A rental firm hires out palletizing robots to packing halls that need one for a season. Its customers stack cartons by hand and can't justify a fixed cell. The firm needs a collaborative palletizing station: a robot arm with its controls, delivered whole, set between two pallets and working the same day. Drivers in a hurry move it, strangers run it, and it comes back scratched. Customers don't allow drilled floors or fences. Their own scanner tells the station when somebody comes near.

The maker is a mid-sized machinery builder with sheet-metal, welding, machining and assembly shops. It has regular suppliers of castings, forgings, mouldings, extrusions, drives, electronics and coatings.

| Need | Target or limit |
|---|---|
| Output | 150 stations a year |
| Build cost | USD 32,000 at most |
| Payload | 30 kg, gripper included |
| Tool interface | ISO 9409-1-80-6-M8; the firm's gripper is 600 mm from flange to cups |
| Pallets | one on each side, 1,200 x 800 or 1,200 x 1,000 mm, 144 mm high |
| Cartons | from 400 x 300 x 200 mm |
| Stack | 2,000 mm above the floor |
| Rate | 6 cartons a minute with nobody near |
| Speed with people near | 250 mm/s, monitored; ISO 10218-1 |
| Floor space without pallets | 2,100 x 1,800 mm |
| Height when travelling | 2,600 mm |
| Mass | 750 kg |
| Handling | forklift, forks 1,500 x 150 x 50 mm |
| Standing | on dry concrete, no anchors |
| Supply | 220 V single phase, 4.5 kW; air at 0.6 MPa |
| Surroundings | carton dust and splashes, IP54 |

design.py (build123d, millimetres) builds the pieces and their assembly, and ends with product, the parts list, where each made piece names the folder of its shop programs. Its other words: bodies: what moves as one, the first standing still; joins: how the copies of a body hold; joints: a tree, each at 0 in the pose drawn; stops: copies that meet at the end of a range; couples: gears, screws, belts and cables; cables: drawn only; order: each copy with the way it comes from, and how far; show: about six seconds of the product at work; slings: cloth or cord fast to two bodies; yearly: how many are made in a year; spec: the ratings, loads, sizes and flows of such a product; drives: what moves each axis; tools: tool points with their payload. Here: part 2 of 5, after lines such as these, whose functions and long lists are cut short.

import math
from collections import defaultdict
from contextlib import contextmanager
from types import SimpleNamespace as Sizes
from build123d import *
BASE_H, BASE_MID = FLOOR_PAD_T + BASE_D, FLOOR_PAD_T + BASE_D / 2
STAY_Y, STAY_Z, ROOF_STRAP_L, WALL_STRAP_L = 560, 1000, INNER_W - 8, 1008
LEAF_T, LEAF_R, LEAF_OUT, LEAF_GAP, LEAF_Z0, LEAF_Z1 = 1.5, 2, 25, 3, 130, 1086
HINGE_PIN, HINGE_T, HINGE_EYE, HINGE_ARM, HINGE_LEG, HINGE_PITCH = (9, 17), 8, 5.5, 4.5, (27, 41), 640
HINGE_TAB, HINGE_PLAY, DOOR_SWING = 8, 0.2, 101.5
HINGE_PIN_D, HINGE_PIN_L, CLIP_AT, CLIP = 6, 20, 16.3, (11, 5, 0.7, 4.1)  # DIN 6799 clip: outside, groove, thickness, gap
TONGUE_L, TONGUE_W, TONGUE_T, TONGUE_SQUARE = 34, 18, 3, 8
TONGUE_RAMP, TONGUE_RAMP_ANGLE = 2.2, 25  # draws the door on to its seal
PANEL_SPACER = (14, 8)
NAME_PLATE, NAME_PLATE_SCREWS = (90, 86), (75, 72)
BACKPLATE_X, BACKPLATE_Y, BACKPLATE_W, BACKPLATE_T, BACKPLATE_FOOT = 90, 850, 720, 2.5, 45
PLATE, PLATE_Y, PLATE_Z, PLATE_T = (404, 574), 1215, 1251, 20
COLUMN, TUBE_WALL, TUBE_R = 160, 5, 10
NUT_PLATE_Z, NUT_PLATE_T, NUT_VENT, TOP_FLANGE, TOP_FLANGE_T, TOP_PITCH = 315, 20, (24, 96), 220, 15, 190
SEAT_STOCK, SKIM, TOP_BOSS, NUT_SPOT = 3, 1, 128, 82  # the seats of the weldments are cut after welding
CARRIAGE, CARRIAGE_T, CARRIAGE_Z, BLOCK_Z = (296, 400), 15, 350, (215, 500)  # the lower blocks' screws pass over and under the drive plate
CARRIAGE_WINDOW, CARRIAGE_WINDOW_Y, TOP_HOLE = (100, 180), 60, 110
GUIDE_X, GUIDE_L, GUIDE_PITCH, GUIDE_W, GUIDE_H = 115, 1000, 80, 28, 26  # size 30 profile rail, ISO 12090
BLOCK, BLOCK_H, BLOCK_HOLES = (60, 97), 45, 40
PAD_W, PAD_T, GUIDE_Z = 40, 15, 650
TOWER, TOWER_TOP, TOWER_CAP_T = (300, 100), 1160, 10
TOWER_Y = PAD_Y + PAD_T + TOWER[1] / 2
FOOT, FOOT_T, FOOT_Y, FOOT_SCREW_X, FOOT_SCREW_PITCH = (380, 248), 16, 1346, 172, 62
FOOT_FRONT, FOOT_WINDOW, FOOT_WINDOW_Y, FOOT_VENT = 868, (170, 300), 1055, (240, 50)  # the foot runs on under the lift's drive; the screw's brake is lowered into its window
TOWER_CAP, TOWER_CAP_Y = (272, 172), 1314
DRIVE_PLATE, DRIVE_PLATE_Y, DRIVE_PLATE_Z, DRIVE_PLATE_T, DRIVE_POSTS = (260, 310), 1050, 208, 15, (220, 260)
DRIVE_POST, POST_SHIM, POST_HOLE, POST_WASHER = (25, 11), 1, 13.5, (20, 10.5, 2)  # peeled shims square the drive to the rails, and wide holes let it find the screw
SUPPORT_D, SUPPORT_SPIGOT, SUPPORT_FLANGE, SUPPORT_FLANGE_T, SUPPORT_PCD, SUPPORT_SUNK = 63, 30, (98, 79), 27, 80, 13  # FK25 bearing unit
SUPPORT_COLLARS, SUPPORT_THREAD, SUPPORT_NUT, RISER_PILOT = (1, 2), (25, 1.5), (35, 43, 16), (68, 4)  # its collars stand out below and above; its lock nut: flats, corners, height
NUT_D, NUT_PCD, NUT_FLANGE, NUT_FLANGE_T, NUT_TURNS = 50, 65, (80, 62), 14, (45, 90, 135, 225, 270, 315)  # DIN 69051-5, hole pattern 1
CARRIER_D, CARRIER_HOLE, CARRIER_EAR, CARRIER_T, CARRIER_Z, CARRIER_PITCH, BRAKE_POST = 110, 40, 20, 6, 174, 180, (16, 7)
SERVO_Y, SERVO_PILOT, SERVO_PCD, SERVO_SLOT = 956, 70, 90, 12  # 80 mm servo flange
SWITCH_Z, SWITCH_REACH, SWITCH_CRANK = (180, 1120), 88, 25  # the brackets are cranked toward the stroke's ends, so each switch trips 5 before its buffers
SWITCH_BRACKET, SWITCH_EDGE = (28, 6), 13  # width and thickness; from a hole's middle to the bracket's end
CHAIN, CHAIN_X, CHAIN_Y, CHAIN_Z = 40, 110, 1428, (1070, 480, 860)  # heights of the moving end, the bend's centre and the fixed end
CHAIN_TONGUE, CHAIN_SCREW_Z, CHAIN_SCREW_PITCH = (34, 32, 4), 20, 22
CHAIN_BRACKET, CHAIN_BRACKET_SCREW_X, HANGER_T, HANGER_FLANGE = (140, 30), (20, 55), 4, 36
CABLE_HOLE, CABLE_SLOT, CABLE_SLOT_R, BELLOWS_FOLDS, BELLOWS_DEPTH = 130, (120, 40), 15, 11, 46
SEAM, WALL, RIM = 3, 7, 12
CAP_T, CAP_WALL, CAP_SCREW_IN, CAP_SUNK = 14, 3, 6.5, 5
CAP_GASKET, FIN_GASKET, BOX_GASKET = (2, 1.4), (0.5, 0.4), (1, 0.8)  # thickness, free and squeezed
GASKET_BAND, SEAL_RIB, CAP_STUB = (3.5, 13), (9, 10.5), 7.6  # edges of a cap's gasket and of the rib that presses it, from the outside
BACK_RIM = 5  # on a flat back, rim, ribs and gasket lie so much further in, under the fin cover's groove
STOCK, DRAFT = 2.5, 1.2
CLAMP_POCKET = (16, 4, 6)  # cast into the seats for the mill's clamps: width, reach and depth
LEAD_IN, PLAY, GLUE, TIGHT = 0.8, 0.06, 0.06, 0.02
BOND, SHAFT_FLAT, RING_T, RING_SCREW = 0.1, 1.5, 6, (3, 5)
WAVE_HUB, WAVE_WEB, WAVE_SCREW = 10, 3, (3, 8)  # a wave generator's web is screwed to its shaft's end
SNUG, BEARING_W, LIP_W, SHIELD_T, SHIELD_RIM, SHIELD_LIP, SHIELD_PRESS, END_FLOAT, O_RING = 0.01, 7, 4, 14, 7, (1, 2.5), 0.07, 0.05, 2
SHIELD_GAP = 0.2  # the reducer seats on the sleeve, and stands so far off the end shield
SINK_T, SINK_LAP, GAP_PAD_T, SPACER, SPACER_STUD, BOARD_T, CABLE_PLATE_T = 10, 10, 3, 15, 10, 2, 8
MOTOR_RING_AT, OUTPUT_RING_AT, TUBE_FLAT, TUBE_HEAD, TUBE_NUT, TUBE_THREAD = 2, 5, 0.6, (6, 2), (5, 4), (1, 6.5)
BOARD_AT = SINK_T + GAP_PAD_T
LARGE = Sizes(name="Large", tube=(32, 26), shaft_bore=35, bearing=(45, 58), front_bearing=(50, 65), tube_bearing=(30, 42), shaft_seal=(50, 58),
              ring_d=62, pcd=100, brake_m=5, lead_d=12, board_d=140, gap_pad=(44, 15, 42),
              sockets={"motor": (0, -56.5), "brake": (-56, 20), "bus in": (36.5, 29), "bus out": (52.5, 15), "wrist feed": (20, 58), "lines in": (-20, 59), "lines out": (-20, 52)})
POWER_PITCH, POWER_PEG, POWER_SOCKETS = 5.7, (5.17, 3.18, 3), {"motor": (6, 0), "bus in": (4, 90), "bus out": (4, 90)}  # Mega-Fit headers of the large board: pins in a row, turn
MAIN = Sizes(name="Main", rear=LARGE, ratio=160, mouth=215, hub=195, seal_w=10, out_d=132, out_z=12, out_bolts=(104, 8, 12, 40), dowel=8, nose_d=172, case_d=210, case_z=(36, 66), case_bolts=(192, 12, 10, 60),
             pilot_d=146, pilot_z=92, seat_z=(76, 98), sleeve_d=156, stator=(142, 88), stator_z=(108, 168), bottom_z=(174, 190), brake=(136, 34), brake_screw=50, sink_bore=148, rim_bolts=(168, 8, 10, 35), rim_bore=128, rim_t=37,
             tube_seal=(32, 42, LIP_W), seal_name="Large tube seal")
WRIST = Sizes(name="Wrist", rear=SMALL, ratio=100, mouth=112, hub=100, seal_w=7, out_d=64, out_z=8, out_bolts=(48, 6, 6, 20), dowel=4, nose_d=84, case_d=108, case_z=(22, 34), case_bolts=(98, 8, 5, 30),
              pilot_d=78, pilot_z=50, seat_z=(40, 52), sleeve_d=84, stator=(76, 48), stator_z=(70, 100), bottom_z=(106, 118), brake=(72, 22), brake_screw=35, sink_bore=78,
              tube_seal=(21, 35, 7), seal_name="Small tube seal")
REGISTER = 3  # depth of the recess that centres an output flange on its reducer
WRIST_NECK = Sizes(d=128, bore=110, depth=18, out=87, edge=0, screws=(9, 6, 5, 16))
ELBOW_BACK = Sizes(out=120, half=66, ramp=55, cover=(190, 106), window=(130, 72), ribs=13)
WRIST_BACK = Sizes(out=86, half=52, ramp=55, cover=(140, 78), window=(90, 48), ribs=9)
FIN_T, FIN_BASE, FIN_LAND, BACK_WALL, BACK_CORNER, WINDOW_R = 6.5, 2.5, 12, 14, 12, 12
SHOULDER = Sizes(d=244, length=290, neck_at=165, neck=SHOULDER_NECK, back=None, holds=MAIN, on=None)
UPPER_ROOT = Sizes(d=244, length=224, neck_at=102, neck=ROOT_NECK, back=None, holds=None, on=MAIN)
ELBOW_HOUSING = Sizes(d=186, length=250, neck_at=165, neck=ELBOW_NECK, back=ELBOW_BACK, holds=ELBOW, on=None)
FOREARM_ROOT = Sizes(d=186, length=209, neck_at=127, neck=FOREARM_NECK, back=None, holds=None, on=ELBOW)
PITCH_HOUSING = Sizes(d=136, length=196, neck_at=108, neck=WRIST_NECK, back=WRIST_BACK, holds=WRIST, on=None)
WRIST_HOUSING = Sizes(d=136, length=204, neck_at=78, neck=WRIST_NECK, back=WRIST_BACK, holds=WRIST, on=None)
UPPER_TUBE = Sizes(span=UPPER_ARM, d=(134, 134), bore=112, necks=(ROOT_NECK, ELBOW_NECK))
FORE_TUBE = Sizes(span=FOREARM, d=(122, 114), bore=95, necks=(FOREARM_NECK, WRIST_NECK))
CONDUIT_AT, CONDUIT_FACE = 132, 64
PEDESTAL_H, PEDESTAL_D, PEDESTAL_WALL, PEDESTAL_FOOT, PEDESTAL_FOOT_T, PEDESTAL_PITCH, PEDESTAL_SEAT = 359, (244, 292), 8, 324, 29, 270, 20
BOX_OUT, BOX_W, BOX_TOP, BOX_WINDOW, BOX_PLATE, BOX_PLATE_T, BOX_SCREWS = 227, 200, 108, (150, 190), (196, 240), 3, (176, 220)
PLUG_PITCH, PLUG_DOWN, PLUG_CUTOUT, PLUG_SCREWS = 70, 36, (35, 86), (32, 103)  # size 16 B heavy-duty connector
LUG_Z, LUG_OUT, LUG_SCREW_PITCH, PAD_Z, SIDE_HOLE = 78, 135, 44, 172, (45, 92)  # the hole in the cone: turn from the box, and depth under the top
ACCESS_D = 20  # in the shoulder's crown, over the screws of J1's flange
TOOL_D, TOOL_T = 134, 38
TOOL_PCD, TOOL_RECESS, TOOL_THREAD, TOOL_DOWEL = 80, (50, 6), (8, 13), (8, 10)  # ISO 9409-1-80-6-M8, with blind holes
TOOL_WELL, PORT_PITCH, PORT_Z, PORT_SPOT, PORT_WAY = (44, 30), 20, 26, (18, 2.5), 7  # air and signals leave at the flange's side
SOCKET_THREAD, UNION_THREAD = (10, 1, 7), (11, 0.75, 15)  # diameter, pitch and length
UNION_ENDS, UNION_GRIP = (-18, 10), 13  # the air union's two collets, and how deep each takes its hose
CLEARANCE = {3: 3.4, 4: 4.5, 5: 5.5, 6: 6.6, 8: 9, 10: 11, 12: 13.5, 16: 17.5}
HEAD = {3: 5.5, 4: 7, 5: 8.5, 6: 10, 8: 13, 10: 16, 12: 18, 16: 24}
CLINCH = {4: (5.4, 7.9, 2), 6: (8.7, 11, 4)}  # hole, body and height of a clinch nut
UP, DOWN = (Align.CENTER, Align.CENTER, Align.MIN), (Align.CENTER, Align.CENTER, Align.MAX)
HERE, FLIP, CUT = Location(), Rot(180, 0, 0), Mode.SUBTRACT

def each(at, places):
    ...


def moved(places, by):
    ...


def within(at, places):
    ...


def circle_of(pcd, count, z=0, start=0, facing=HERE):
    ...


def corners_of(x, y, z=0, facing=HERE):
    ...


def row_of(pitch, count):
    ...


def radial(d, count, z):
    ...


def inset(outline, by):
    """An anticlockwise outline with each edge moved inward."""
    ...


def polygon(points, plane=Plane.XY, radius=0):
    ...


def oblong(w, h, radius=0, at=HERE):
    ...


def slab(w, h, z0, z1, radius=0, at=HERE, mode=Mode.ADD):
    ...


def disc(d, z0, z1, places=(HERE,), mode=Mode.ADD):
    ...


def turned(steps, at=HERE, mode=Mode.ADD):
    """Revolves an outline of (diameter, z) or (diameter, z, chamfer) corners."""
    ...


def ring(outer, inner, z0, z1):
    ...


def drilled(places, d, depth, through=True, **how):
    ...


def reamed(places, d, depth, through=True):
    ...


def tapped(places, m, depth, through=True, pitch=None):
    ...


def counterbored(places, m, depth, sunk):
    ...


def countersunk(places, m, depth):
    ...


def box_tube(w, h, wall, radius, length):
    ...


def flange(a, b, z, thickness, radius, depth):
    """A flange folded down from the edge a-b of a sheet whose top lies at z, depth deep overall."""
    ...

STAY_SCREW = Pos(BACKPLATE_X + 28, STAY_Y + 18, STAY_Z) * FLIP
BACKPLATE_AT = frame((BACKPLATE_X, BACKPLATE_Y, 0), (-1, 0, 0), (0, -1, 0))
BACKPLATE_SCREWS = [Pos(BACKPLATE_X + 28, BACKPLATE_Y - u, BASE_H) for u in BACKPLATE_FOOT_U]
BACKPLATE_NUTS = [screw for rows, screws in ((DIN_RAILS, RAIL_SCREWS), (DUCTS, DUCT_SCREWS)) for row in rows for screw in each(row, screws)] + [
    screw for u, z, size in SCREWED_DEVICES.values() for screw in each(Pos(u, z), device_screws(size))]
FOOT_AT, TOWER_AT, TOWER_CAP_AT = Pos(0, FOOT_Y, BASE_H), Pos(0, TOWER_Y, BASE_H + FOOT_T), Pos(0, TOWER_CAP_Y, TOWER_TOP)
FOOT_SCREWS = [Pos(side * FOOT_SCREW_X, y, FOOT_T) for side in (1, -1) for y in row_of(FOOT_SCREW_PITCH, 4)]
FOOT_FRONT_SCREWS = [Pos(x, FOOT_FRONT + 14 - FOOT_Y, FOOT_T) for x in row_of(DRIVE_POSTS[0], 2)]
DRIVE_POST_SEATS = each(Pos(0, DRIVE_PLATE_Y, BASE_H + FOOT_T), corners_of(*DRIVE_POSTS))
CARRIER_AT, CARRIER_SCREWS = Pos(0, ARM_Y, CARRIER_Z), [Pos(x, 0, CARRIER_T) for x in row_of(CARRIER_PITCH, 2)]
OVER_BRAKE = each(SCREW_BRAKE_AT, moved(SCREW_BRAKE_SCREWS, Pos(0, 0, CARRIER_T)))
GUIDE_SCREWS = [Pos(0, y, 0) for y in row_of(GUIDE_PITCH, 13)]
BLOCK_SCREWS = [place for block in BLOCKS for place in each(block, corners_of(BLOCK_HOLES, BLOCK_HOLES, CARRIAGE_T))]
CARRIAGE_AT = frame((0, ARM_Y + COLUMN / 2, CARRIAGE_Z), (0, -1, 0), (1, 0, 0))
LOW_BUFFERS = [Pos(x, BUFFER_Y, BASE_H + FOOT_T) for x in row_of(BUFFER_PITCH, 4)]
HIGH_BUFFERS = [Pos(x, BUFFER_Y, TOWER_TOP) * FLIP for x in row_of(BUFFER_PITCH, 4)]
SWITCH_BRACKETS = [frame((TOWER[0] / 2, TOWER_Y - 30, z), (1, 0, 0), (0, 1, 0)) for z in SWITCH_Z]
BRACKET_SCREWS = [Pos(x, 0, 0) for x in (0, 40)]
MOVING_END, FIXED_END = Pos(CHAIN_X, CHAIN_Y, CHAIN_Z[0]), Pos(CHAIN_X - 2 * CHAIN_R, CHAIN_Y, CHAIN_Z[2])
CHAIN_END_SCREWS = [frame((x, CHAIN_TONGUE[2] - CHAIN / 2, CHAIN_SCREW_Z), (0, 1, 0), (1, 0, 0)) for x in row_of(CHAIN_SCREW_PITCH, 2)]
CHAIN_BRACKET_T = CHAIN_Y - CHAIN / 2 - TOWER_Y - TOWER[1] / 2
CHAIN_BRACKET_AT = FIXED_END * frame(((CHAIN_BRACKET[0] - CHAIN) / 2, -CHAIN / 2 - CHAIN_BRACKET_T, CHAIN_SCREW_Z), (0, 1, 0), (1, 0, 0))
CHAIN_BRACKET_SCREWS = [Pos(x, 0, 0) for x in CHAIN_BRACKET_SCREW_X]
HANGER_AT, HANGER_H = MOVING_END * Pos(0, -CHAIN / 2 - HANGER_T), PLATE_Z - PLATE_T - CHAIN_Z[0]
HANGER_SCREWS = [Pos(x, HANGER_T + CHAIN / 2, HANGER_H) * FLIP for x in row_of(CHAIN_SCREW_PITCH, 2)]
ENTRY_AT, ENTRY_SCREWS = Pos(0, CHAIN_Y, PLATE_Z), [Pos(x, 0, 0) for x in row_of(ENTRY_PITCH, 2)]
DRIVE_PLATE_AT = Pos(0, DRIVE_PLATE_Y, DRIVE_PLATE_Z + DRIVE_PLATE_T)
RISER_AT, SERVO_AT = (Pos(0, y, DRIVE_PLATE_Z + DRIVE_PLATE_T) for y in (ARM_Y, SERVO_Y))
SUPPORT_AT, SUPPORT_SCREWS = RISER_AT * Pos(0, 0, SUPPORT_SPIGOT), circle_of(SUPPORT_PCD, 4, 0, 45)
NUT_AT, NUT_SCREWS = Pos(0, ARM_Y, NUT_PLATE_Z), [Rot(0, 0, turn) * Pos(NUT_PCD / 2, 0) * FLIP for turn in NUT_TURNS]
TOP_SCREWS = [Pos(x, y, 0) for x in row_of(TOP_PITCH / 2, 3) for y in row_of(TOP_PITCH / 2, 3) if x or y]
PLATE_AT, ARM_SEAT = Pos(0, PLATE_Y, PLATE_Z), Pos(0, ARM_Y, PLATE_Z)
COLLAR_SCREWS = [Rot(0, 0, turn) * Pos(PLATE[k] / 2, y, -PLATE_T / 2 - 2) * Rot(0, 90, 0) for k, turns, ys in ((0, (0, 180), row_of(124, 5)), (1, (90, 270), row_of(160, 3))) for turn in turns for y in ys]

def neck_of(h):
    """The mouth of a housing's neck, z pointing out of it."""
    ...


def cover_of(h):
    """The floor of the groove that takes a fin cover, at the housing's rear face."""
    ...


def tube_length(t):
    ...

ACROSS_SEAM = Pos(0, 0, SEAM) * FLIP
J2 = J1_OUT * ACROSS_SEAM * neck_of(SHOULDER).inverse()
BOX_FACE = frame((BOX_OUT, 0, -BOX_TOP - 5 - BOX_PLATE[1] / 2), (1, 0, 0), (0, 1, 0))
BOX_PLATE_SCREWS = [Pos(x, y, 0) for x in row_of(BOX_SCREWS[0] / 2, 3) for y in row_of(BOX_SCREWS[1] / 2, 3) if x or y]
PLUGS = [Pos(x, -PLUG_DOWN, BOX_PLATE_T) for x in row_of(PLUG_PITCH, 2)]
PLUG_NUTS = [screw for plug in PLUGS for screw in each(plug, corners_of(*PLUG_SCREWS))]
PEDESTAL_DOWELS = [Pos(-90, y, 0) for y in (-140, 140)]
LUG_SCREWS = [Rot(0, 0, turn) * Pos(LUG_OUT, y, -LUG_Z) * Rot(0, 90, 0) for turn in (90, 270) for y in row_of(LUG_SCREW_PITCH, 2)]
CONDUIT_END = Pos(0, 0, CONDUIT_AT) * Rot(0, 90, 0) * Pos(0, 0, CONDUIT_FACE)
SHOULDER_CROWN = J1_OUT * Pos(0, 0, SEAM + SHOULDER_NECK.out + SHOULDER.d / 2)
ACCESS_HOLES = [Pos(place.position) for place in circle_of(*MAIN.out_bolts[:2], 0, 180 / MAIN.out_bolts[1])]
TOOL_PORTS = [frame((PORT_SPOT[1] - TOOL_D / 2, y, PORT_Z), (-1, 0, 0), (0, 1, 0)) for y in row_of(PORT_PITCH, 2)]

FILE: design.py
def make_hinge_knuckle():
    """Its heel backs the door's folded edge right down to where that meets the post."""
    top = LEAF_OUT - LEAF_T
    with BuildPart() as knuckle:
        extrude(polygon([(LEAF_T, LEAF_GAP), (8, LEAF_GAP), (17, 10), (17, top), (LEAF_T + LEAF_R, top), (LEAF_T, top - LEAF_R)], Plane.XY.offset(-HINGE_T / 2)), HINGE_T)
        drilled([Pos(*HINGE_PIN, HINGE_T / 2)], HINGE_PIN_D + HINGE_PLAY, HINGE_T)
    return knuckle.part


def make_lock_tongue():
    with BuildPart() as tongue:
        slab(TONGUE_L + TONGUE_W / 2, TONGUE_W, 0, TONGUE_T, 5, Pos((TONGUE_L - TONGUE_W / 2) / 2, 0))
        slab(TONGUE_SQUARE + 0.2, TONGUE_SQUARE + 0.2, 0, TONGUE_T, 0.5, mode=CUT)
        edge, run = TONGUE_W / 2, TONGUE_RAMP / math.tan(math.radians(TONGUE_RAMP_ANGLE))
        extrude(polygon([(edge - run, 0), (edge, 0), (edge, TONGUE_RAMP)], Plane.YZ), TONGUE_L, both=True, mode=CUT)
    return tongue.part


def make_panel_spacer():
    with BuildPart() as spacer:
        ring(*PANEL_SPACER, 0, LEAF_OUT - LEAF_T)
    return spacer.part


def make_name_plate():
    with BuildPart() as plate:
        slab(*NAME_PLATE, 0, 1, 3)
        drilled(corners_of(*NAME_PLATE_SCREWS, 1), CLEARANCE[3], 1)
    return plate.part


def backplate_face():
    return inset([(0, BASE_H), (BACKPLATE_W, BASE_H), (BACKPLATE_W, STAY_Z), (0, STAY_Z)], 2 * BACKPLATE_T)


def make_backplate():
    face = backplate_face()
    with BuildPart() as plate:
        extrude(polygon(face, Plane.XY.offset(-BACKPLATE_T)), BACKPLATE_T)
        for a, b in zip(face, face[1:] + face[:1]):
            flange(a, b, 0, BACKPLATE_T, BACKPLATE_T, BACKPLATE_FOOT)
        drilled(within(BACKPLATE_AT, moved(BACKPLATE_SCREWS, Pos(0, 0, BACKPLATE_T))), CLEARANCE[8], BACKPLATE_T)
        drilled(within(BACKPLATE_AT, [STAY_SCREW * Pos(0, 0, BACKPLATE_T)]), CLEARANCE[8], BACKPLATE_T)
        drilled(BACKPLATE_NUTS, CLINCH[4][0], BACKPLATE_T)
    return plate.part


# ================================================================ lift
def make_tower_foot():
    """Carries the tower, and on its front part the posts of the lift's drive."""
    (x, y), half, front = (side / 2 for side in FOOT), DRIVE_PLATE[0] / 2, FOOT_FRONT - FOOT_Y
    with BuildPart() as foot:
        extrude(polygon([(-half, front), (half, front), (half, -y), (x, -y), (x, y), (-x, y), (-x, -y), (-half, -y)], radius=10), FOOT_T)
        slab(*FOOT_WINDOW, 0, FOOT_T, 15, Pos(0, FOOT_WINDOW_Y - FOOT_Y), CUT)
        slab(*FOOT_VENT, 0, FOOT_T, 15, Pos(0, TOWER_Y - FOOT_Y), CUT)
        drilled(FOOT_SCREWS + FOOT_FRONT_SCREWS, CLEARANCE[10], FOOT_T)
        tapped(within(FOOT_AT, LOW_BUFFERS), 6, FOOT_T)
        tapped(within(FOOT_AT, DRIVE_POST_SEATS), 10, FOOT_T)
    return foot.part


def make_tower():
    with BuildPart() as tower:
        box_tube(*TOWER, TUBE_WALL, TUBE_R, TOWER_TOP - BASE_H - FOOT_T)
        tapped(within(TOWER_AT, [screw for bracket in SWITCH_BRACKETS for screw in each(bracket, BRACKET_SCREWS)] + each(CHAIN_BRACKET_AT, CHAIN_BRACKET_SCREWS)), 5, TUBE_WALL)
    return tower.part


def make_tower_cap():
    with BuildPart() as cap:
        slab(*TOWER_CAP, 0, TOWER_CAP_T, TUBE_R)
        tapped(within(TOWER_CAP_AT, HIGH_BUFFERS), 6, TOWER_CAP_T)
    return cap.part


def make_rail_pad():
    """The rail is pushed against the shoulder."""
    with BuildPart() as pad:
        slab(PAD_W, GUIDE_L, -PAD_T, SEAT_STOCK)
        slab(PAD_W, GUIDE_L, 0, SEAT_STOCK, at=Pos((GUIDE_W - PAD_W) / 2, 0), mode=CUT)
        tapped(GUIDE_SCREWS, 8, PAD_T)
    return pad.part


def make_switch_bracket():
    """Drawn as the lower one; the upper one is the same, turned over."""
    half, t = SWITCH_BRACKET[0] / 2, SWITCH_BRACKET[1]
    front, inner, rear, toe = -SWITCH_REACH - SWITCH_EDGE, SWITCH_EDGE - SWITCH_REACH, BRACKET_SCREWS[1].position.X + SWITCH_EDGE, -SWITCH_CRANK - SWITCH_EDGE
    with BuildPart() as bracket:
        extrude(polygon([(front, toe), (inner, toe), (inner, -half), (rear, -half), (rear, half), (front, half)], radius=4), t)
        drilled(moved(BRACKET_SCREWS, Pos(0, 0, t)), CLEARANCE[5], t)
        tapped([Pos(-SWITCH_REACH, -SWITCH_CRANK, t)], 12, t, pitch=1)
    return bracket.part


def make_column():
    with BuildPart() as column:
        box_tube(COLUMN, COLUMN, TUBE_WALL, TUBE_R, PLATE_Z - PLATE_T - TOP_FLANGE_T - NUT_PLATE_Z - NUT_PLATE_T + SKIM)
    return column.part


def make_nut_plate():
    top = NUT_PLATE_T - SKIM
    with BuildPart() as plate:
        slab(COLUMN, COLUMN, -SKIM, top, TUBE_R)
        disc(NUT_SPOT, -SKIM, 0, mode=CUT)
        disc(NUT_VENT[0], -SKIM, top, [Pos(x, x) for x in row_of(NUT_VENT[1], 2)], CUT)
        reamed([Pos(0, 0, top)], NUT_D + 0.2, top)
        tapped(NUT_SCREWS, 8, top)
    return plate.part


def block_seats():
    """The inner edge of each seat: the right pair of blocks lies against it, the left pair finds its own place."""
    edge = GUIDE_X - BLOCK[0] / 2
    return edge, 1 - edge


def make_carriage():
    under = -CARRIAGE_T - SEAT_STOCK
    with BuildPart() as carriage:
        slab(*CARRIAGE, under, 0, 6)
        for edge in block_seats():
            slab(CARRIAGE[0], CARRIAGE[1], under, -CARRIAGE_T, at=Pos(edge + math.copysign(CARRIAGE[0] / 2, edge), 0), mode=CUT)
        slab(*CARRIAGE_WINDOW, under, 0, 20, Pos(0, CARRIAGE_WINDOW_Y), CUT)
        drilled(within(CARRIAGE_AT, BLOCK_SCREWS), CLEARANCE[8], CARRIAGE_T)
    return carriage.part


def make_top_flange():
    with BuildPart() as plate:
        slab(TOP_FLANGE, TOP_FLANGE, -TOP_FLANGE_T, 0, 10)
        disc(TOP_BOSS, 0, SEAT_STOCK)
        disc(TOP_HOLE, -TOP_FLANGE_T, SEAT_STOCK, mode=CUT)
        tapped(TOP_SCREWS, 10, TOP_FLANGE_T)
    return plate.part


def make_mounting_plate():
    seat = PLATE_AT.inverse() * ARM_SEAT
    with BuildPart() as plate:
        slab(*PLATE, -PLATE_T, 0, 4)
        disc(CABLE_HOLE, -PLATE_T, 0, [seat], CUT)
        slab(*CABLE_SLOT, -PLATE_T, 0, CABLE_SLOT_R, PLATE_AT.inverse() * ENTRY_AT, CUT)
        counterbored(each(seat, TOP_SCREWS), 10, PLATE_T, 11)
        tapped(within(PLATE_AT, each(HANGER_AT, HANGER_SCREWS) + each(ENTRY_AT, ENTRY_SCREWS)), 5, 10, through=False)
        tapped(each(seat, corners_of(PEDESTAL_PITCH, PEDESTAL_PITCH)), 16, PLATE_T)
        reamed(each(seat * Rot(0, 0, 90), PEDESTAL_DOWELS), 10, 16, through=False)
        tapped(COLLAR_SCREWS, 4, 10, through=False)
    return plate.part


def servo_screws(z):
    return circle_of(SERVO_PCD, 4, z, 45)


def drive_plate_slots():
    """The servo slides in these to tension the belt: place, width, length."""
    servo = DRIVE_PLATE_AT.inverse() * SERVO_AT
    return [(servo, SERVO_PILOT + 1, SERVO_PILOT + 1 + SERVO_SLOT), *((Pos(place.position), CLEARANCE[6], CLEARANCE[6] + SERVO_SLOT) for place in each(servo, servo_screws(0)))]


def make_drive_plate():
    riser = DRIVE_PLATE_AT.inverse() * RISER_AT
    with BuildPart() as plate:
        slab(*DRIVE_PLATE, -DRIVE_PLATE_T, 0, 10)
        drilled(corners_of(*DRIVE_POSTS), POST_HOLE, DRIVE_PLATE_T)
        drilled(each(riser * Pos(0, 0, -CARRIER_T), CARRIER_SCREWS), CLEARANCE[6], DRIVE_PLATE_T)
        reamed([riser], RISER_PILOT[0], DRIVE_PLATE_T)
        tapped(each(riser, SUPPORT_SCREWS), 8, DRIVE_PLATE_T)
        for place, width, length in drive_plate_slots():
            with BuildSketch(Plane(place)):
                SlotOverall(length, width, rotation=90)
            extrude(amount=-DRIVE_PLATE_T, mode=CUT)
    return plate.part


def make_drive_post():
    with BuildPart() as post:
        ring(*DRIVE_POST, 0, DRIVE_PLATE_Z - BASE_H - FOOT_T - POST_SHIM)
    return post.part


def make_support_riser():
    """Takes the whole spigot of the bearing unit, so that only its lock nut reaches through the drive plate."""
    seat, pilot, under = SUPPORT_D + PLAY, RISER_PILOT[0] - PLAY, -RISER_PILOT[1]
    with BuildPart() as riser:
        turned([(seat, under), (pilot, under, 0.5), (pilot, 0), (SUPPORT_FLANGE[0], 0), (SUPPORT_FLANGE[0], SUPPORT_SPIGOT, 0.5), (seat, SUPPORT_SPIGOT, LEAD_IN)])
        drilled(moved(SUPPORT_SCREWS, Pos(0, 0, SUPPORT_SPIGOT)), CLEARANCE[8], SUPPORT_SPIGOT)
    return riser.part

def make_brake_carrier():
    """The screw's brake hangs under it; two screws from above let both down."""
    with BuildPart() as carrier:
        with BuildSketch():
            Circle(CARRIER_D / 2)
            SlotCenterToCenter(CARRIER_PITCH, CARRIER_EAR)
            Circle(CARRIER_HOLE / 2, mode=CUT)
        extrude(amount=CARRIER_T)
        tapped(CARRIER_SCREWS, 6, CARRIER_T)
        countersunk(within(CARRIER_AT, OVER_BRAKE), 5, CARRIER_T)
    return carrier.part


def make_brake_post():
    with BuildPart() as post:
        ring(*BRAKE_POST, 0, DRIVE_PLATE_Z - CARRIER_Z - CARRIER_T)
    return post.part


def under_tongue(end, at):
    """Where a chain end's screws enter the piece that carries it."""
    return within(at, each(end, moved(CHAIN_END_SCREWS, Pos(0, 0, -CHAIN_TONGUE[2]))))


def make_chain_bracket():
    with BuildPart() as bracket:
        slab(*CHAIN_BRACKET, 0, CHAIN_BRACKET_T, 4)
        drilled(moved(CHAIN_BRACKET_SCREWS, Pos(0, 0, CHAIN_BRACKET_T)), CLEARANCE[5], CHAIN_BRACKET_T)
        tapped(under_tongue(FIXED_END, CHAIN_BRACKET_AT), 5, CHAIN_BRACKET_T)
    return bracket.part


def make_chain_hanger():
    """Holds the chain's moving end low enough for its lines to swing over to the plugs."""
    with BuildPart() as hanger:
        for by, mode in ((0, Mode.ADD), (HANGER_T, CUT)):
            with BuildSketch(Plane.YZ) as section:
                Polygon((by, 0), (HANGER_FLANGE, 0), (HANGER_FLANGE, HANGER_H - by), (by, HANGER_H - by), align=None)
                fillet(section.vertices().filter_by(lambda v: v.Y > 1 and v.X < HANGER_FLANGE - 1), 2 * HANGER_T - by)
            extrude(amount=CHAIN / 2, both=True, mode=mode)
        drilled(moved(HANGER_SCREWS, Pos(0, 0, HANGER_T)), CLEARANCE[5], HANGER_T)
        tapped(under_tongue(MOVING_END, HANGER_AT), 5, HANGER_T)
    return hanger.part


# ================================================================ arm castings
def drafted_block(x0, x1, z0, z1, half):
    """A block that tapers both ways from the parting plane y = 0."""
    with BuildPart() as block:
        extrude(polygon([(x0, z0), (x1, z0), (x1, z1), (x0, z1)], Plane.XZ), half, both=True, taper=DRAFT)
    return block.part


def stock_at_parting(half):
    return STOCK + half * math.tan(math.radians(DRAFT))


def back_section(h, wall=0, back_wall=0, z=0):
    """The flat back of a housing, whose sides run into the barrel almost as tangents."""
    r, b = h.d / 2, h.back
    turn = math.atan2(b.half, -b.out) - math.acos(r / math.hypot(b.out, b.half)) + math.radians(4)
    meet, corner = Vector(r * math.cos(turn), r * math.sin(turn)), Vector(-b.out, b.half)
    root = meet + (meet - corner).normalized() * 4
    points = inset([(root.X, root.Y), (-b.out, b.half), (-b.out - b.half * math.tan(math.radians(2)), 0), (-b.out, -b.half), (root.X, -root.Y)], [wall, back_wall, back_wall, wall, 0])
    with BuildSketch(Plane.XY.offset(z)) as section:
        Polygon(*points, align=None)
        fillet(section.vertices().filter_by(lambda v: v.X < -r / 2 and abs(v.Y) > 1), max(BACK_CORNER - wall, 5))
    return section.sketch


def housing_section(h, z0, z1, wall=0, back_wall=0, mode=Mode.ADD):
    disc(h.d - 2 * wall, z0, z1, mode=mode)
    if h.back:
        extrude(back_section(h, wall, back_wall, z0), z1 - z0, dir=(0, 0, 1), mode=mode)


def housing_skin(h):
    """The outside of a T-housing as cast, with stock on its three mouths."""
    n, stock = h.neck, stock_at_parting(h.d / 2)
    with BuildPart() as skin:
        if h.back:
            extrude(back_section(h), h.length + 2 * stock, dir=(0, 0, -1))
            corner = 2 * math.hypot(h.back.out, h.back.half)
            turned([(0, 0), (h.d - 8, 0), (corner, -h.back.ramp), (corner, -2 * h.length), (0, -2 * h.length)], mode=Mode.INTERSECT)
        disc(h.d, -h.length - 2 * stock, 2 * stock)
        mouth = [(n.d, -n.edge), (n.d - 2 * n.edge, 0)] if n.edge else []
        turned([(0, -n.out), (n.d, -n.out), *mouth, (n.d - 2 * n.edge, 2 * stock), (0, 2 * stock)], neck_of(h))
        add(drafted_block(-h.d, n.out + stock, -h.length - stock, stock, h.d / 2 + 1), mode=Mode.INTERSECT)
    return skin.part


def recess_depth(size):
    return size.out_z - SEAM


def ring_bore(size):
    return size.sleeve_d + 4


def clamp_pockets(d, seat):
    width, reach, depth = CLAMP_POCKET
    disc(width, -seat - depth, STOCK + 1 - seat, circle_of(d + 2 * reach - width, 4))


def front_core(size, reach):
    """Cores the mouth that takes a joint cartridge, less the stock."""
    disc(size.mouth - 2 * STOCK, STOCK - size.seat_z[0], reach)
    disc(ring_bore(size), -size.seat_z[1] - 1, 0)
    if size is not WRIST:
        clamp_pockets(ring_bore(size), size.seat_z[0])


def rim_core(size, at, reach):
    """Cores the rim that bolts to an output flange."""
    disc(size.hub - 2 * STOCK, STOCK - recess_depth(size), reach, [at])
    disc(size.rim_bore, -size.rim_t - 1, 0, [at])
    if at is HERE:
        clamp_pockets(size.rim_bore, recess_depth(size))


def housing_core(h, reach=12):
    """The room inside a T-housing, reaching out of its three mouths."""
    n, neck = h.neck, neck_of(h)
    front, rear = -(h.holds.seat_z[1] if h.holds else h.on.rim_t), CAP_T - h.length
    with BuildPart() as core:
        disc(n.d - 2 * WALL, -n.out, 0, [neck])
        slab(2 * h.d, 2 * h.d, rear + 2, front - 2, mode=Mode.INTERSECT)
        disc(h.d - 2 * WALL, rear, front)
        if h.back:
            extrude(back_section(h, WALL, BACK_WALL, rear), min(front - 2, -h.back.ramp - 8) - rear, dir=(0, 0, 1))
        disc(n.d - WALL, -n.depth, 1, [neck], CUT)
        housing_section(h, -h.length - reach, rear + 1, RIM, RIM + BACK_RIM)
        if h.holds:
            front_core(h.holds, reach)
        else:
            rim_core(h.on, HERE, reach)
        if n.screws:
            disc(n.bore - 2 * STOCK, -n.depth - STOCK, reach, [neck])
        else:
            rim_core(MAIN, neck, reach)
    return core.part


def bore(d, depth, at=HERE):
    turned([(0, 0), (d + 2 * LEAD_IN, 0), (d, -LEAD_IN), (d, -depth), (0, -depth)], at, CUT)


def bolt_circle(bolts, z, facing=HERE):
    return circle_of(bolts[0], bolts[1], z, 180 / bolts[1], facing)


def machine_mouth(size):
    bore(size.mouth, size.seat_z[0])
    tapped(bolt_circle(size.case_bolts, -size.seat_z[0]), size.case_bolts[2], size.seat_z[1] - size.seat_z[0])


def machine_rim(size, at):
    bore(size.hub + PLAY, recess_depth(size), at)
    tapped(each(at, bolt_circle(size.rim_bolts, -recess_depth(size))), size.rim_bolts[2], 2 * size.rim_bolts[2] + 1.5, through=False)


def cap_screws(h, z=0):
    """Seen from behind the housing."""
    rim = circle_of(h.d - 2 * CAP_SCREW_IN, 4, z, 45)
    return [rim[0], rim[3], *(Pos(7.5 - h.back.out, side * (h.back.half - 7.5), z) for side in (1, -1))] if h.back else rim


def rear_of(h):
    return Pos(0, 0, -h.length) * FLIP


def cover_screws(back, z=0):
    return [Pos(x, side * (back.cover[1] - FIN_LAND) / 2, z) for x in (24, back.cover[0] - 28) for side in (1, -1)]


def groove_width(back):
    return back.cover[1] + 0.6


def under_cover(back):
    return Pos(back.cover[0] / 2 - 2, 0)


def window_of(h):
    return cover_of(h) * under_cover(h.back)


def neck_screws(n, d):
    return radial(d, n.screws[1], -n.screws[0])


def access_holes():
    return within(J2, each(SHOULDER_CROWN, ACCESS_HOLES))


def make_housing(h):
    n, neck = h.neck, neck_of(h)
    with BuildPart() as housing:
        add(housing_skin(h))
        add(housing_core(h), mode=CUT)
        slab(2 * h.d, 2 * h.d, -h.length, 0, at=Pos(n.out - h.d, 0), mode=Mode.INTERSECT)
        if h.holds:
            machine_mouth(h.holds)
        else:
            machine_rim(h.on, HERE)
        tapped(each(rear_of(h), cap_screws(h)), 4, 8, through=False)
        if n.screws:
            bore(n.bore, n.depth + 1, neck)
            countersunk(each(neck, neck_screws(n, n.d)), n.screws[2], (n.d - n.bore) / 2 + 1)
        else:
            machine_rim(MAIN, neck)
            drilled(access_holes(), ACCESS_D, 3 * ACCESS_D / 2)
        if h.back:
            slab(2 * h.length, groove_width(h.back), 0, 2 * FIN_T, at=cover_of(h), mode=CUT)
            slab(*h.back.window, -BACK_WALL, 0, WINDOW_R, window_of(h), CUT)
            tapped(each(cover_of(h), cover_screws(h.back)), 3, BACK_WALL - FIN_T + 2)
    return housing.part


def make_shoulder_housing():
    return make_housing(SHOULDER)


def make_upper_arm_root():
    return make_housing(UPPER_ROOT)


def make_elbow_housing():
    return make_housing(ELBOW_HOUSING)


def make_forearm_root():
    return make_housing(FOREARM_ROOT)


def make_pitch_housing():
    return make_housing(PITCH_HOUSING)


def make_wrist_housing():
    return make_housing(WRIST_HOUSING)


def pedestal_skin():
    """The cone on its square foot, with the connector box behind, two lugs and a pad."""
    stock, foot = stock_at_parting(PEDESTAL_FOOT / 2), -PEDESTAL_H
    with BuildPart() as skin:
        turned([(0, 2 * stock), (PEDESTAL_D[0], 2 * stock), (PEDESTAL_D[0], 0), (PEDESTAL_D[1], foot + 10), (0, foot + 10)])
        add(drafted_block(-PEDESTAL_FOOT / 2, PEDESTAL_FOOT / 2, foot - 2 * stock, foot + PEDESTAL_FOOT_T, PEDESTAL_FOOT / 2 - 2))
        add(drafted_block(0, BOX_OUT + stock_at_parting(BOX_W / 2), foot - 2 * stock, -BOX_TOP, BOX_W / 2))
        add(drafted_block(-36, 36, -LUG_Z - 10, -LUG_Z + 10, LUG_OUT))
        extrude(oblong(64, 116, 8, Pos(0, 120, -PAD_Z) * Rot(-90, 0, 0)), 22, taper=4)
        add(drafted_block(-2 * BOX_OUT, 2 * BOX_OUT, foot - stock, stock - 1, PEDESTAL_FOOT / 2), mode=Mode.INTERSECT)
    return skin.part


def cone_d(z):
    return PEDESTAL_D[0] + (PEDESTAL_D[1] - PEDESTAL_D[0]) * z / (10 - PEDESTAL_H)


def pedestal_core(reach=12):
    top, foot = -MAIN.seat_z[1], -PEDESTAL_H
    with BuildPart() as core:
        neck = cone_d(top) - 2 * PEDESTAL_WALL
        skirt = PEDESTAL_D[1] - 2 * PEDESTAL_WALL
        turned([(0, top), (neck, top), (skirt, foot + 10), (skirt, foot - reach), (0, foot - reach)])
        room = BOX_OUT - BACK_WALL
        slab(room, BOX_W - 2 * PEDESTAL_WALL, foot - reach, -BOX_TOP - PEDESTAL_WALL - 3, 6, Pos(room / 2, 0))
        front_core(MAIN, reach)
    return core.part


def pedestal_bolts(z):
    return corners_of(PEDESTAL_PITCH, PEDESTAL_PITCH, z - PEDESTAL_H)


def make_pedestal():
    with BuildPart() as pedestal:
        add(pedestal_skin())
        add(pedestal_core(), mode=CUT)
        slab(2 * BOX_OUT, 2 * BOX_OUT, -PEDESTAL_H, 0, mode=Mode.INTERSECT)
        machine_mouth(MAIN)
        counterbored(pedestal_bolts(PEDESTAL_FOOT_T), 16, PEDESTAL_FOOT_T, PEDESTAL_FOOT_T - PEDESTAL_SEAT)
        reamed(each(Pos(0, 0, -PEDESTAL_H) * FLIP, PEDESTAL_DOWELS), 10.05, PEDESTAL_FOOT_T)
        slab(*BOX_WINDOW, -BACK_WALL - 1, 0, WINDOW_R, BOX_FACE, CUT)
        tapped(each(BOX_FACE, BOX_PLATE_SCREWS), 4, 8, through=False)
        tapped(LUG_SCREWS, 5, 10, through=False)
        tapped([Rot(0, 0, SIDE_HOLE[0]) * Pos(cone_d(-SIDE_HOLE[1]) / 2, 0, -SIDE_HOLE[1]) * Rot(0, 90, 0)], 10, 12, through=False)
    return pedestal.part


def make_connector_plate():
    with BuildPart() as plate:
        slab(*BOX_PLATE, 0, BOX_PLATE_T, 6)
        drilled(moved(BOX_PLATE_SCREWS, Pos(0, 0, BOX_PLATE_T)), CLEARANCE[4], BOX_PLATE_T)
        for plug in PLUGS:
            slab(*PLUG_CUTOUT, -BOX_PLATE_T, 0, 2, plug, CUT)
        drilled(PLUG_NUTS, CLINCH[4][0], BOX_PLATE_T)
    return plate.part


def make_connector_gasket():
    with BuildPart() as gasket:
        slab(*BOX_PLATE, 0, BOX_GASKET[0], 6)
        slab(*BOX_WINDOW, 0, BOX_GASKET[0], WINDOW_R, mode=CUT)
        disc(CLEARANCE[4], 0, BOX_GASKET[0], BOX_PLATE_SCREWS, CUT)
    return gasket.part


# ================================================================ arm tubes and covers
def tube_screws(t):
    ends = (HERE, Pos(0, 0, tube_length(t)) * FLIP)
    return [(n, each(end, neck_screws(n, n.bore - PLAY))) for n, end in zip(t.necks, ends)]


def make_link_tube(t):
    (a, b), length = t.necks, tube_length(t)
    with BuildPart() as tube:
        turned([(t.bore, -a.depth), (a.bore - PLAY, -a.depth, LEAD_IN), (a.bore - PLAY, 0), (t.d[0], 0), (t.d[1], length), (b.bore - PLAY, length), (b.bore - PLAY, length + b.depth, LEAD_IN), (t.bore, length + b.depth)])
        for n, places in tube_screws(t):
            tapped(places, n.screws[2], (n.bore - t.bore) / 2 + 1)
        if t is UPPER_TUBE:
            rise = t.d[0] / 2 - CONDUIT_FACE
            drilled([CONDUIT_END * Pos(0, 0, rise)], 25, (t.d[0] - t.bore) / 2 + 3, pitch=1.5, counterbore=(40, rise))
            disc(40, 0, 2 * rise, [CONDUIT_END], CUT)
    return tube.part


def make_upper_arm():
    return make_link_tube(UPPER_TUBE)


def make_forearm():
    return make_link_tube(FORE_TUBE)


def cap_layer(h, z0, z1, wall, back_wall, slope, mode=Mode.ADD):
    """The housing's section, narrowing upward at the slope."""
    lean = (z1 - z0) * math.tan(math.radians(slope))
    turned([(0, z0), (h.d - 2 * wall, z0), (h.d - 2 * (wall + lean), z1), (0, z1)], mode=mode)
    if h.back:
        loft([back_section(h, wall, back_wall, z0), back_section(h, wall + lean, back_wall + lean, z1)], ruled=True, mode=mode)


def sink_cap_screws(h):
    with Locations(*cap_screws(h, CAP_T - CAP_SUNK)):
        Cone(HEAD[4] / 2 + 0.4, HEAD[4] / 2 + 0.6, CAP_SUNK, align=UP, mode=CUT)


def cap_skin(h):
    with BuildPart() as skin:
        if h.back:
            skirt = CAP_T - 2
            lean = skirt * math.tan(math.radians(DRAFT))
            cap_layer(h, 0, skirt, 0, 0, DRAFT)
            cap_layer(h, skirt, CAP_T, lean, lean, 35)
        else:
            cap_layer(h, 0, CAP_T, 0, 0, DRAFT)
            fillet(skin.faces().sort_by(Axis.Z)[-1].edges(), 3)
        sink_cap_screws(h)
    return skin.part


def make_cap(h):
    """Closes a housing's rear. One rib presses the gasket, another centres the cap in the cored opening; skirt and bosses stop on the housing."""
    ceiling, squeezed = CAP_T - CAP_WALL, CAP_GASKET[1]
    with BuildPart() as cap:
        add(cap_skin(h))
        cap_layer(h, 0, ceiling, CAP_WALL, CAP_WALL, DRAFT, CUT)
        for tip, (outer, inner) in ((squeezed, SEAL_RIB), (-3, (RIM + 1.5, RIM + 3))):
            cap_layer(h, tip, ceiling, outer, outer + BACK_RIM, -DRAFT)
            cap_layer(h, tip, ceiling, inner, inner + BACK_RIM, DRAFT, CUT)
        with Locations(*cap_screws(h, squeezed)):
            Cone(5, 5.2, ceiling - squeezed, align=UP)
            Cone(CAP_STUB / 2 - 0.05, CAP_STUB / 2, squeezed, align=DOWN)
        sink_cap_screws(h)
        disc(CLEARANCE[4], 0, CAP_T, cap_screws(h), CUT)
        if h is SHOULDER:
            disc(25.6, 0, CAP_T, mode=CUT)
    return cap.part


def make_cap_gasket(h):
    """Lies on the housing's rim, inside the cap's skirt, and passes inside the screws."""
    with BuildPart() as gasket:
        for edge, mode in zip(GASKET_BAND, (Mode.ADD, CUT)):
            housing_section(h, 0, CAP_GASKET[0], edge, edge + BACK_RIM, mode)
        disc(CAP_STUB + 0.2, 0, CAP_GASKET[0], cap_screws(h), CUT)
    return gasket.part


def make_shoulder_cap():
    return make_cap(SHOULDER)


def make_upper_arm_cap():
    return make_cap(UPPER_ROOT)


def make_elbow_cap():
    return make_cap(ELBOW_HOUSING)


def make_forearm_cap():
    return make_cap(FOREARM_ROOT)


def make_wrist_cap():
    return make_cap(WRIST_HOUSING)


def fin_section(back):
    half, pitch = back.cover[1] / 2, (back.cover[1] - 2 * FIN_LAND + 2) / back.ribs
    grooves = [point for y in row_of(-pitch, back.ribs) for point in ((y + pitch / 2 - 1, FIN_T), (y + pitch / 2 - 1, FIN_BASE), (y - pitch / 2 + 1, FIN_BASE), (y - pitch / 2 + 1, FIN_T))]
    return [(-half, 0), (half, 0), (half, FIN_T), *grooves, (-half, FIN_T)]


def make_fin_cover(back):
    with BuildPart() as cover:
        extrude(polygon(fin_section(back), Plane.YZ), back.cover[0], dir=(1, 0, 0))
        countersunk(cover_screws(back, FIN_T), 3, FIN_T)
    return cover.part


def make_fin_gasket(back):
    """Thin and heat-conducting, so that the fins still cool the housing."""
    with BuildPart() as gasket:
        slab(*back.cover, 0, FIN_GASKET[0], at=Pos(back.cover[0] / 2, 0))
        slab(*back.window, 0, FIN_GASKET[0], WINDOW_R, under_cover(back), CUT)
        disc(CLEARANCE[3], 0, FIN_GASKET[0], cover_screws(back), CUT)
    return gasket.part


def make_elbow_fin_cover():
    return make_fin_cover(ELBOW_BACK)


def make_wrist_fin_cover():
    return make_fin_cover(WRIST_BACK)


# ================================================================ joint cartridges
BRAKE_SCREW_TURN, SPACER_TURN, LEAD_TURN, HEAD_TURN = 0, 90, 180, 90
SHAFT_FITS = TIGHT, TIGHT / 2, 0, -GLUE, TIGHT / 2, -PLAY, -PLAY


def brake_back(size):
    return size.bottom_z[1] + size.brake[1]


def shaft_seats(rear):
    """Diameters under the reducer's input and the front bearing, of the collar, and under the rotor, the rear bearing, the brake hub and the encoder ring."""
    return [rear.front_bearing[0] + step for step in (-2, 0, 4)] + [rear.bearing[0] + step for step in (4, 0, -2, -4)]


def behind(size, depth=0):
    """A frame behind the brake, z toward the cap."""
    return Pos(0, 0, -brake_back(size) - depth) * FLIP


def dowel_of(size, z):
    return Pos(size.out_bolts[0] / 2, 0, z)


def make_motor_sleeve(size):
    rear, (stator, _), (floor, end) = size.rear, size.stator, size.bottom_z
    face, pilot, seat, lap = -size.case_z[1], size.pilot_d + PLAY, stator + BOND, size.sink_bore - PLAY
    outer, race, ledge = rear.bearing[1] + SNUG, floor + BEARING_W + END_FLOAT, size.pilot_z + SHIELD_RIM
    with BuildPart() as sleeve:
        turned([(pilot, face, 0.5), (size.mouth - PLAY, face, 0.5), (size.mouth - PLAY, -size.seat_z[0], 0.5), (size.sleeve_d, -size.seat_z[0]), (size.sleeve_d, SINK_LAP + 0.5 - end), (lap, SINK_LAP + 0.5 - end), (lap, -end, 0.5),
                (outer - 5, -end), (outer - 5, -race), (outer, -race), (outer, -floor, 0.5), (stator - 4, -floor), (stator - 4, -size.stator_z[1]), (seat, -size.stator_z[1]), (seat, -ledge, 0.3), (pilot, -ledge)])
        drilled(bolt_circle(size.case_bolts, face), CLEARANCE[size.case_bolts[2]], size.seat_z[0] + face)
        bottom = Pos(0, 0, -end) * FLIP
        tapped(each(bottom, circle_of(rear.pcd, 3, 0, BRAKE_SCREW_TURN)), rear.brake_m, end - floor)
        drilled(each(bottom, circle_of(rear.pcd, 1, 0, LEAD_TURN)), rear.lead_d, end - size.stator_z[1])
    return sleeve.part


def o_ring_bore(size):
    return size.pilot_d - 2 * O_RING - 1


def make_end_shield(size):
    """Shut in between reducer and sleeve, it keeps the grease from the motor and takes the wave generator's thrust; z runs from the reducer's rear face."""
    rear, rim, groove, squeezed = size.rear, size.pilot_d + PLAY + SHIELD_PRESS, o_ring_bore(size), -0.8 * O_RING
    (shaft, seal), outer, hub, relief = rear.shaft_seal, rear.front_bearing[1] + SNUG, rear.front_bearing[1] + 8, size.out_d + 2
    with BuildPart() as shield:
        turned([(relief, -SHIELD_GAP), (groove, -SHIELD_GAP), (groove, squeezed), (rim, squeezed), (rim, -SHIELD_RIM, 0.3), (hub, -SHIELD_RIM), (hub, -SHIELD_T), (outer, -SHIELD_T, 0.5), (outer, BEARING_W - SHIELD_T),
                (seal, BEARING_W - SHIELD_T, 0.5), (seal, -SHIELD_LIP[1]), (shaft + 2, -SHIELD_LIP[1]), (shaft + 2, -SHIELD_LIP[0]), (relief, -SHIELD_LIP[0])])
    return shield.part


def sink_hole(rear):
    return rear.ring_d + 6


def make_heat_sink(size):
    """A cup over the brake that carries the board, and leads its heat through the sleeve, on thermal paste, into the housing; z runs from the brake's rear face."""
    rear, skirt = size.rear, -size.brake[1] - SINK_LAP
    with BuildPart() as sink:
        turned([(sink_hole(rear), SINK_T), (size.sleeve_d, SINK_T, 0.5), (size.sleeve_d, skirt), (size.sink_bore, skirt, 0.5), (size.sink_bore, 0), (sink_hole(rear), 0)])
        counterbored(circle_of(rear.pcd, 3, SINK_T, BRAKE_SCREW_TURN), rear.brake_m, SINK_T, rear.brake_m + 0.5)
        drilled(circle_of(rear.pcd, 1, SINK_T, LEAD_TURN), rear.lead_d, SINK_T)
        tapped(circle_of(rear.pcd, 3, SINK_T, SPACER_TURN), 3, SINK_T)
    return sink.part


def shaft_flats(size):
    """The flats that drive the reducer's input and the brake disc: distance from the axis, and both ends."""
    hub, *_, brake, _ = shaft_seats(size.rear)
    return [(hub / 2 - SHAFT_FLAT, -size.pilot_z - 0.3, WAVE_HUB - size.pilot_z), (brake / 2 - SHAFT_FLAT, -brake_back(size) - MOTOR_RING_AT - 7, -size.bottom_z[1] - 1.5)]


def wave_screws(size, z=0):
    """In the middle of the shaft's end face. The eccentric of a cycloidal reducer is shut in, and needs none."""
    return [] if size is MAIN else circle_of((shaft_seats(size.rear)[0] + size.rear.shaft_bore) / 2, 4, WAVE_HUB - size.pilot_z + z, 45)


def make_motor_shaft(size):
    """Its two shoulders lie between the bearings, which end shield and sleeve hold from outside."""
    hub, journal, collar, rotor, race, brake, encoder = (d + fit for d, fit in zip(shaft_seats(size.rear), SHAFT_FITS))
    front, floor, back = WAVE_HUB - size.pilot_z, -size.bottom_z[0], -brake_back(size) - MOTOR_RING_AT
    lead, shoulder, step = -size.pilot_z - 0.5, -size.pilot_z - SHIELD_T, -size.bottom_z[1] - 2
    with BuildPart() as shaft:
        turned([(size.rear.shaft_bore, front), (hub, front, 0.5), (hub, lead), (journal, lead - 1), (journal, shoulder), (collar, shoulder), (collar, -size.stator_z[0]), (rotor, -size.stator_z[0]), (rotor, floor, 0.3),
                (race, floor), (race, step, 0.3), (brake, step), (brake, back, 0.3), (encoder, back), (encoder, back - 7, 0.5), (size.rear.shaft_bore, back - 7)])
        for x, z0, z1 in shaft_flats(size):
            slab(10, hub, z0, z1, at=Pos(x + 5, 0), mode=CUT)
        if wave_screws(size):
            tapped(wave_screws(size), WAVE_SCREW[0], WAVE_SCREW[1] - WAVE_WEB + 1.5, through=False)
    return shaft.part


def flange_top(size):
    return 0 if size is WRIST else size.out_z


def tube_seat(rear):
    return rear.tube[0] + 1


def make_output_flange(size):
    tube, seat, under = tube_seat(size.rear) + GLUE / 2, -size.out_z, -size.out_z - REGISTER
    spigot, top = WRIST_NECK.bore - PLAY, SEAM + WRIST_NECK.depth
    if size is WRIST:
        upper = [(size.hub, 1), (spigot + 4, 1), (spigot + 4, SEAM), (spigot, SEAM), (spigot, top, LEAD_IN), (spigot - 18, top, 0.5), (spigot - 18, 0)]
    else:
        upper = [(size.hub, size.out_z, LEAD_IN)]
    with BuildPart() as output:
        turned([(tube, seat, 0.5), (size.out_d + PLAY, seat), (size.out_d + PLAY, under, 0.5), (size.hub, under, 1), *upper, (tube, flange_top(size), 0.5)])
        drilled(bolt_circle(size.out_bolts, flange_top(size)), CLEARANCE[size.out_bolts[2]], flange_top(size) - seat)
        reamed([dowel_of(size, flange_top(size))], size.dowel + 0.05, flange_top(size) - seat)
        if size is WRIST:
            tapped(each(ACROSS_SEAM, neck_screws(WRIST_NECK, spigot)), WRIST_NECK.screws[2], 10)
        else:
            counterbored(bolt_circle(size.rim_bolts, under, FLIP), size.rim_bolts[2], size.out_z - under, size.rim_bolts[2] + 0.5)
    return output.part


def tube_journal(size):
    """The tube's rear end, and the shoulder that sets the encoder's gap."""
    board = -brake_back(size) - BOARD_AT - BOARD_T
    return board - SPACER - BEARING_W - TUBE_NUT[1] - 1, board - OUTPUT_RING_AT


def make_wire_tube(size):
    """Bonded in the output flange up to its head; at the rear a nut clamps encoder ring and bearing, and a flat keeps the ring's zero."""
    rear, (end, shoulder), top, seat = size.rear, tube_journal(size), flange_top(size), tube_seat(size.rear)
    (body, way), journal, head = rear.tube, rear.tube_bearing[0] - SNUG, rear.tube[0] + TUBE_HEAD[0]
    with BuildPart() as tube:
        turned([(way, end, 0.5), (journal, end, 0.5), (journal, shoulder), (body, shoulder), (body, -size.out_z - 1), (seat, -size.out_z), (seat, top), (head, top), (head, top + TUBE_HEAD[1]), (way, top + TUBE_HEAD[1], 1)])
        slab(4, body, end, shoulder, at=Pos(rear.tube_bearing[0] / 2 - TUBE_FLAT + 2, 0), mode=CUT)
    return tube.part


def make_tool_flange():
    n, floor, dowel = WRIST_NECK, TOOL_T - TOOL_RECESS[1], [Pos(TOOL_PCD / 2, 0, TOOL_T)]
    with BuildPart() as tool:
        turned([(n.bore, 0, LEAD_IN), (TOOL_D, 0, LEAD_IN), (TOOL_D, TOOL_T, 1.5), (TOOL_RECESS[0], TOOL_T, 0.5), (TOOL_RECESS[0], floor), (0, floor),
                (0, TOOL_WELL[1]), (TOOL_WELL[0], TOOL_WELL[1]), (TOOL_WELL[0], n.depth + 0.5, 1), (n.bore, n.depth + 0.5)])
        countersunk(each(FLIP, neck_screws(n, TOOL_D)), n.screws[2], (TOOL_D - n.bore) / 2 + 1)
        tapped(circle_of(TOOL_PCD, 6, TOOL_T, 30), *TOOL_THREAD, through=False)
        reamed(dowel, *TOOL_DOWEL, through=False)
        disc(TOOL_DOWEL[0] - 0.2, -TOOL_DOWEL[1] - 1, 0, dowel, CUT)
        drilled(moved(TOOL_PORTS, Pos(0, 0, PORT_SPOT[1])), PORT_WAY, (TOOL_D - TOOL_WELL[0]) / 2 + 5, counterbore=PORT_SPOT)
        disc(PORT_SPOT[0], 0, 2 * PORT_SPOT[1], TOOL_PORTS, CUT)
        for port, (d, pitch, _), depth in zip(TOOL_PORTS, (SOCKET_THREAD, UNION_THREAD), (SOCKET_THREAD[2] + 2, 1 - UNION_ENDS[0])):
            tapped([port], d, depth, through=False, pitch=pitch)
    return tool.part


def socket_pegs():
    along, across, _ = POWER_PEG
    return [Pos(*LARGE.sockets[name], BOARD_T) * Rot(0, 0, turn) * Pos(side * (along + POWER_PITCH * (pins - 1) / 2), -across) for name, (pins, turn) in POWER_SOCKETS.items() for side in (1, -1)]


def make_drive_board(rear):
    """The leads of motor and brake come up through the notch to their sockets."""
    with BuildPart() as board:
        ring(rear.board_d, rear.tube[0] + 3, 0, BOARD_T)
        with BuildSketch():
            with PolarLocations(rear.pcd, 1, LEAD_TURN):
                SlotCenterToCenter(rear.pcd, rear.lead_d)
        extrude(amount=BOARD_T, mode=CUT)
        drilled(circle_of(rear.pcd, 3, BOARD_T, SPACER_TURN), 3.2, BOARD_T)
        if rear is LARGE:
            drilled(socket_pegs(), POWER_PEG[2], BOARD_T)
    return board.part


def make_cable_plate(rear):
    """Holds the wire tube's bearing, right behind the encoder ring."""
    with BuildPart() as plate:
        with BuildSketch():
            Circle(rear.tube_bearing[1] / 2 + 5)
            with PolarLocations(rear.pcd / 4, 3, SPACER_TURN):
                SlotCenterToCenter(rear.pcd / 2, 10)
        extrude(amount=CABLE_PLATE_T)
        reamed([Pos(0, 0, CABLE_PLATE_T)], rear.tube_bearing[1] + SNUG, CABLE_PLATE_T)
        drilled(circle_of(rear.pcd, 3, CABLE_PLATE_T, SPACER_TURN), CLEARANCE[3], CABLE_PLATE_T)
    return plate.part


# ================================================================ bought drive parts, to catalogue sizes
def make_reducer_case(size):
    """Circular spline or pin ring, with the outer race of the output bearing."""
    nose, room = -size.out_z - REGISTER - 1, size.out_d + 0.2
    with BuildPart() as case:
        turned([(room, nose), (size.nose_d, nose), (size.nose_d, -size.case_z[0]), (size.case_d, -size.case_z[0]), (size.case_d, -size.case_z[1]), (size.pilot_d, -size.case_z[1]), (size.pilot_d, -size.pilot_z, 0.5),
                (room, -size.pilot_z), (room, nose - 11.1), (room + 9, nose - 11.1), (room + 9, nose - 2.9), (room, nose - 2.9)])
        drilled(bolt_circle(size.case_bolts, -size.case_z[0]), CLEARANCE[size.case_bolts[2]], size.case_z[1] - size.case_z[0])
    return case.part


def out_thread(size):
    return 2 * size.out_bolts[2] + 2


def make_reducer_output(size):
    """Output disc with the bearing's inner race, and the flexspline cup or carrier behind it."""
    nose, floor, cup = -size.out_z - REGISTER - 1, -size.out_z - out_thread(size) - 2, size.out_d - 4
    if size is MAIN:
        floor = 15 - size.pilot_z
    with BuildPart() as output:
        turned([(size.rear.shaft_bore, -size.out_z), (size.out_d, -size.out_z, 0.5), (size.out_d, nose - 3), (size.out_d + 9, nose - 3), (size.out_d + 9, nose - 11), (size.out_d, nose - 11), (size.out_d, -size.pilot_z),
                (cup, -size.pilot_z), (cup, floor), (size.rear.shaft_bore, floor)])
        drilled(bolt_circle(size.out_bolts, -size.out_z), size.out_bolts[2], out_thread(size))
        drilled([dowel_of(size, -size.out_z)], size.dowel, size.dowel * 1.5)
    return output.part

def flat_in_bore(d, z0, z1):
    slab(SHAFT_FLAT + 0.5, d / 2, z0, z1, at=Pos(d / 2 - SHAFT_FLAT / 2 + 0.25 + PLAY / 2, 0))


def tube_seal_top(size):
    """From the reducer's rear face; in a wave generator the seal lies ahead of the screws' heads."""
    return WAVE_HUB + size.tube_seal[2] + (WAVE_WEB + WAVE_SCREW[0] + 0.5 if wave_screws(size) else 0)


def make_reducer_input(size):
    """Wave generator or eccentric."""
    hub, back, (_, seal, width), cam = shaft_seats(size.rear)[0], -size.pilot_z, size.tube_seal, size.out_d - 4.2
    end, top, rim = back + WAVE_HUB, back + tube_seal_top(size), back + WAVE_HUB + LIP_W
    web = [(size.rear.shaft_bore, end), (size.rear.shaft_bore, end + WAVE_WEB), (seal - 1.4, end + WAVE_WEB), (seal - 1.4, top - width), (seal, top - width), (seal, top, 0.5), (seal + 6, top), (seal + 6, rim)]
    with BuildPart() as wave:
        turned([(cam, rim), (cam, back), (hub, back, 0.5), (hub, end), *(web if wave_screws(size) else [(seal, end), (seal, top)])])
        flat_in_bore(hub, back, end)
        if wave_screws(size):
            drilled(wave_screws(size, WAVE_WEB), CLEARANCE[WAVE_SCREW[0]], WAVE_WEB)
    return wave.part


def make_stator(size):
    (outer, inner), (front, back) = size.stator, size.stator_z
    with BuildPart() as stator:
        turned([(inner, -front), (inner + 3, -front), (inner + 3, 5 - front, 1), (outer - 6, 5 - front, 1), (outer - 6, -front), (outer, -front), (outer, -back), (outer - 6, -back), (outer - 6, -back - 5, 1), (inner + 3, -back - 5, 1), (inner + 3, -back), (inner, -back)])
    return stator.part


def make_rotor(size):
    with BuildPart() as rotor:
        ring(size.stator[1] - 1.2, shaft_seats(size.rear)[3], -size.stator_z[1], -size.stator_z[0])
    return rotor.part


def make_bearing_ring(bearing, outer):
    (d, od), w = bearing, BEARING_W
    race = d + 4.4 + 0.1 * outer
    track = [(race, 0), (race, 1.5), (race + 3, w / 2), (race, w - 1.5), (race, w)]
    with BuildPart() as half:
        turned([*track, (od, w, 0.3), (od, 0, 0.3)] if outer else [(d, 0), *track, (d, w)])
    return half.part


def brake_disc_d(rear):
    return rear.pcd - rear.lead_d - 4
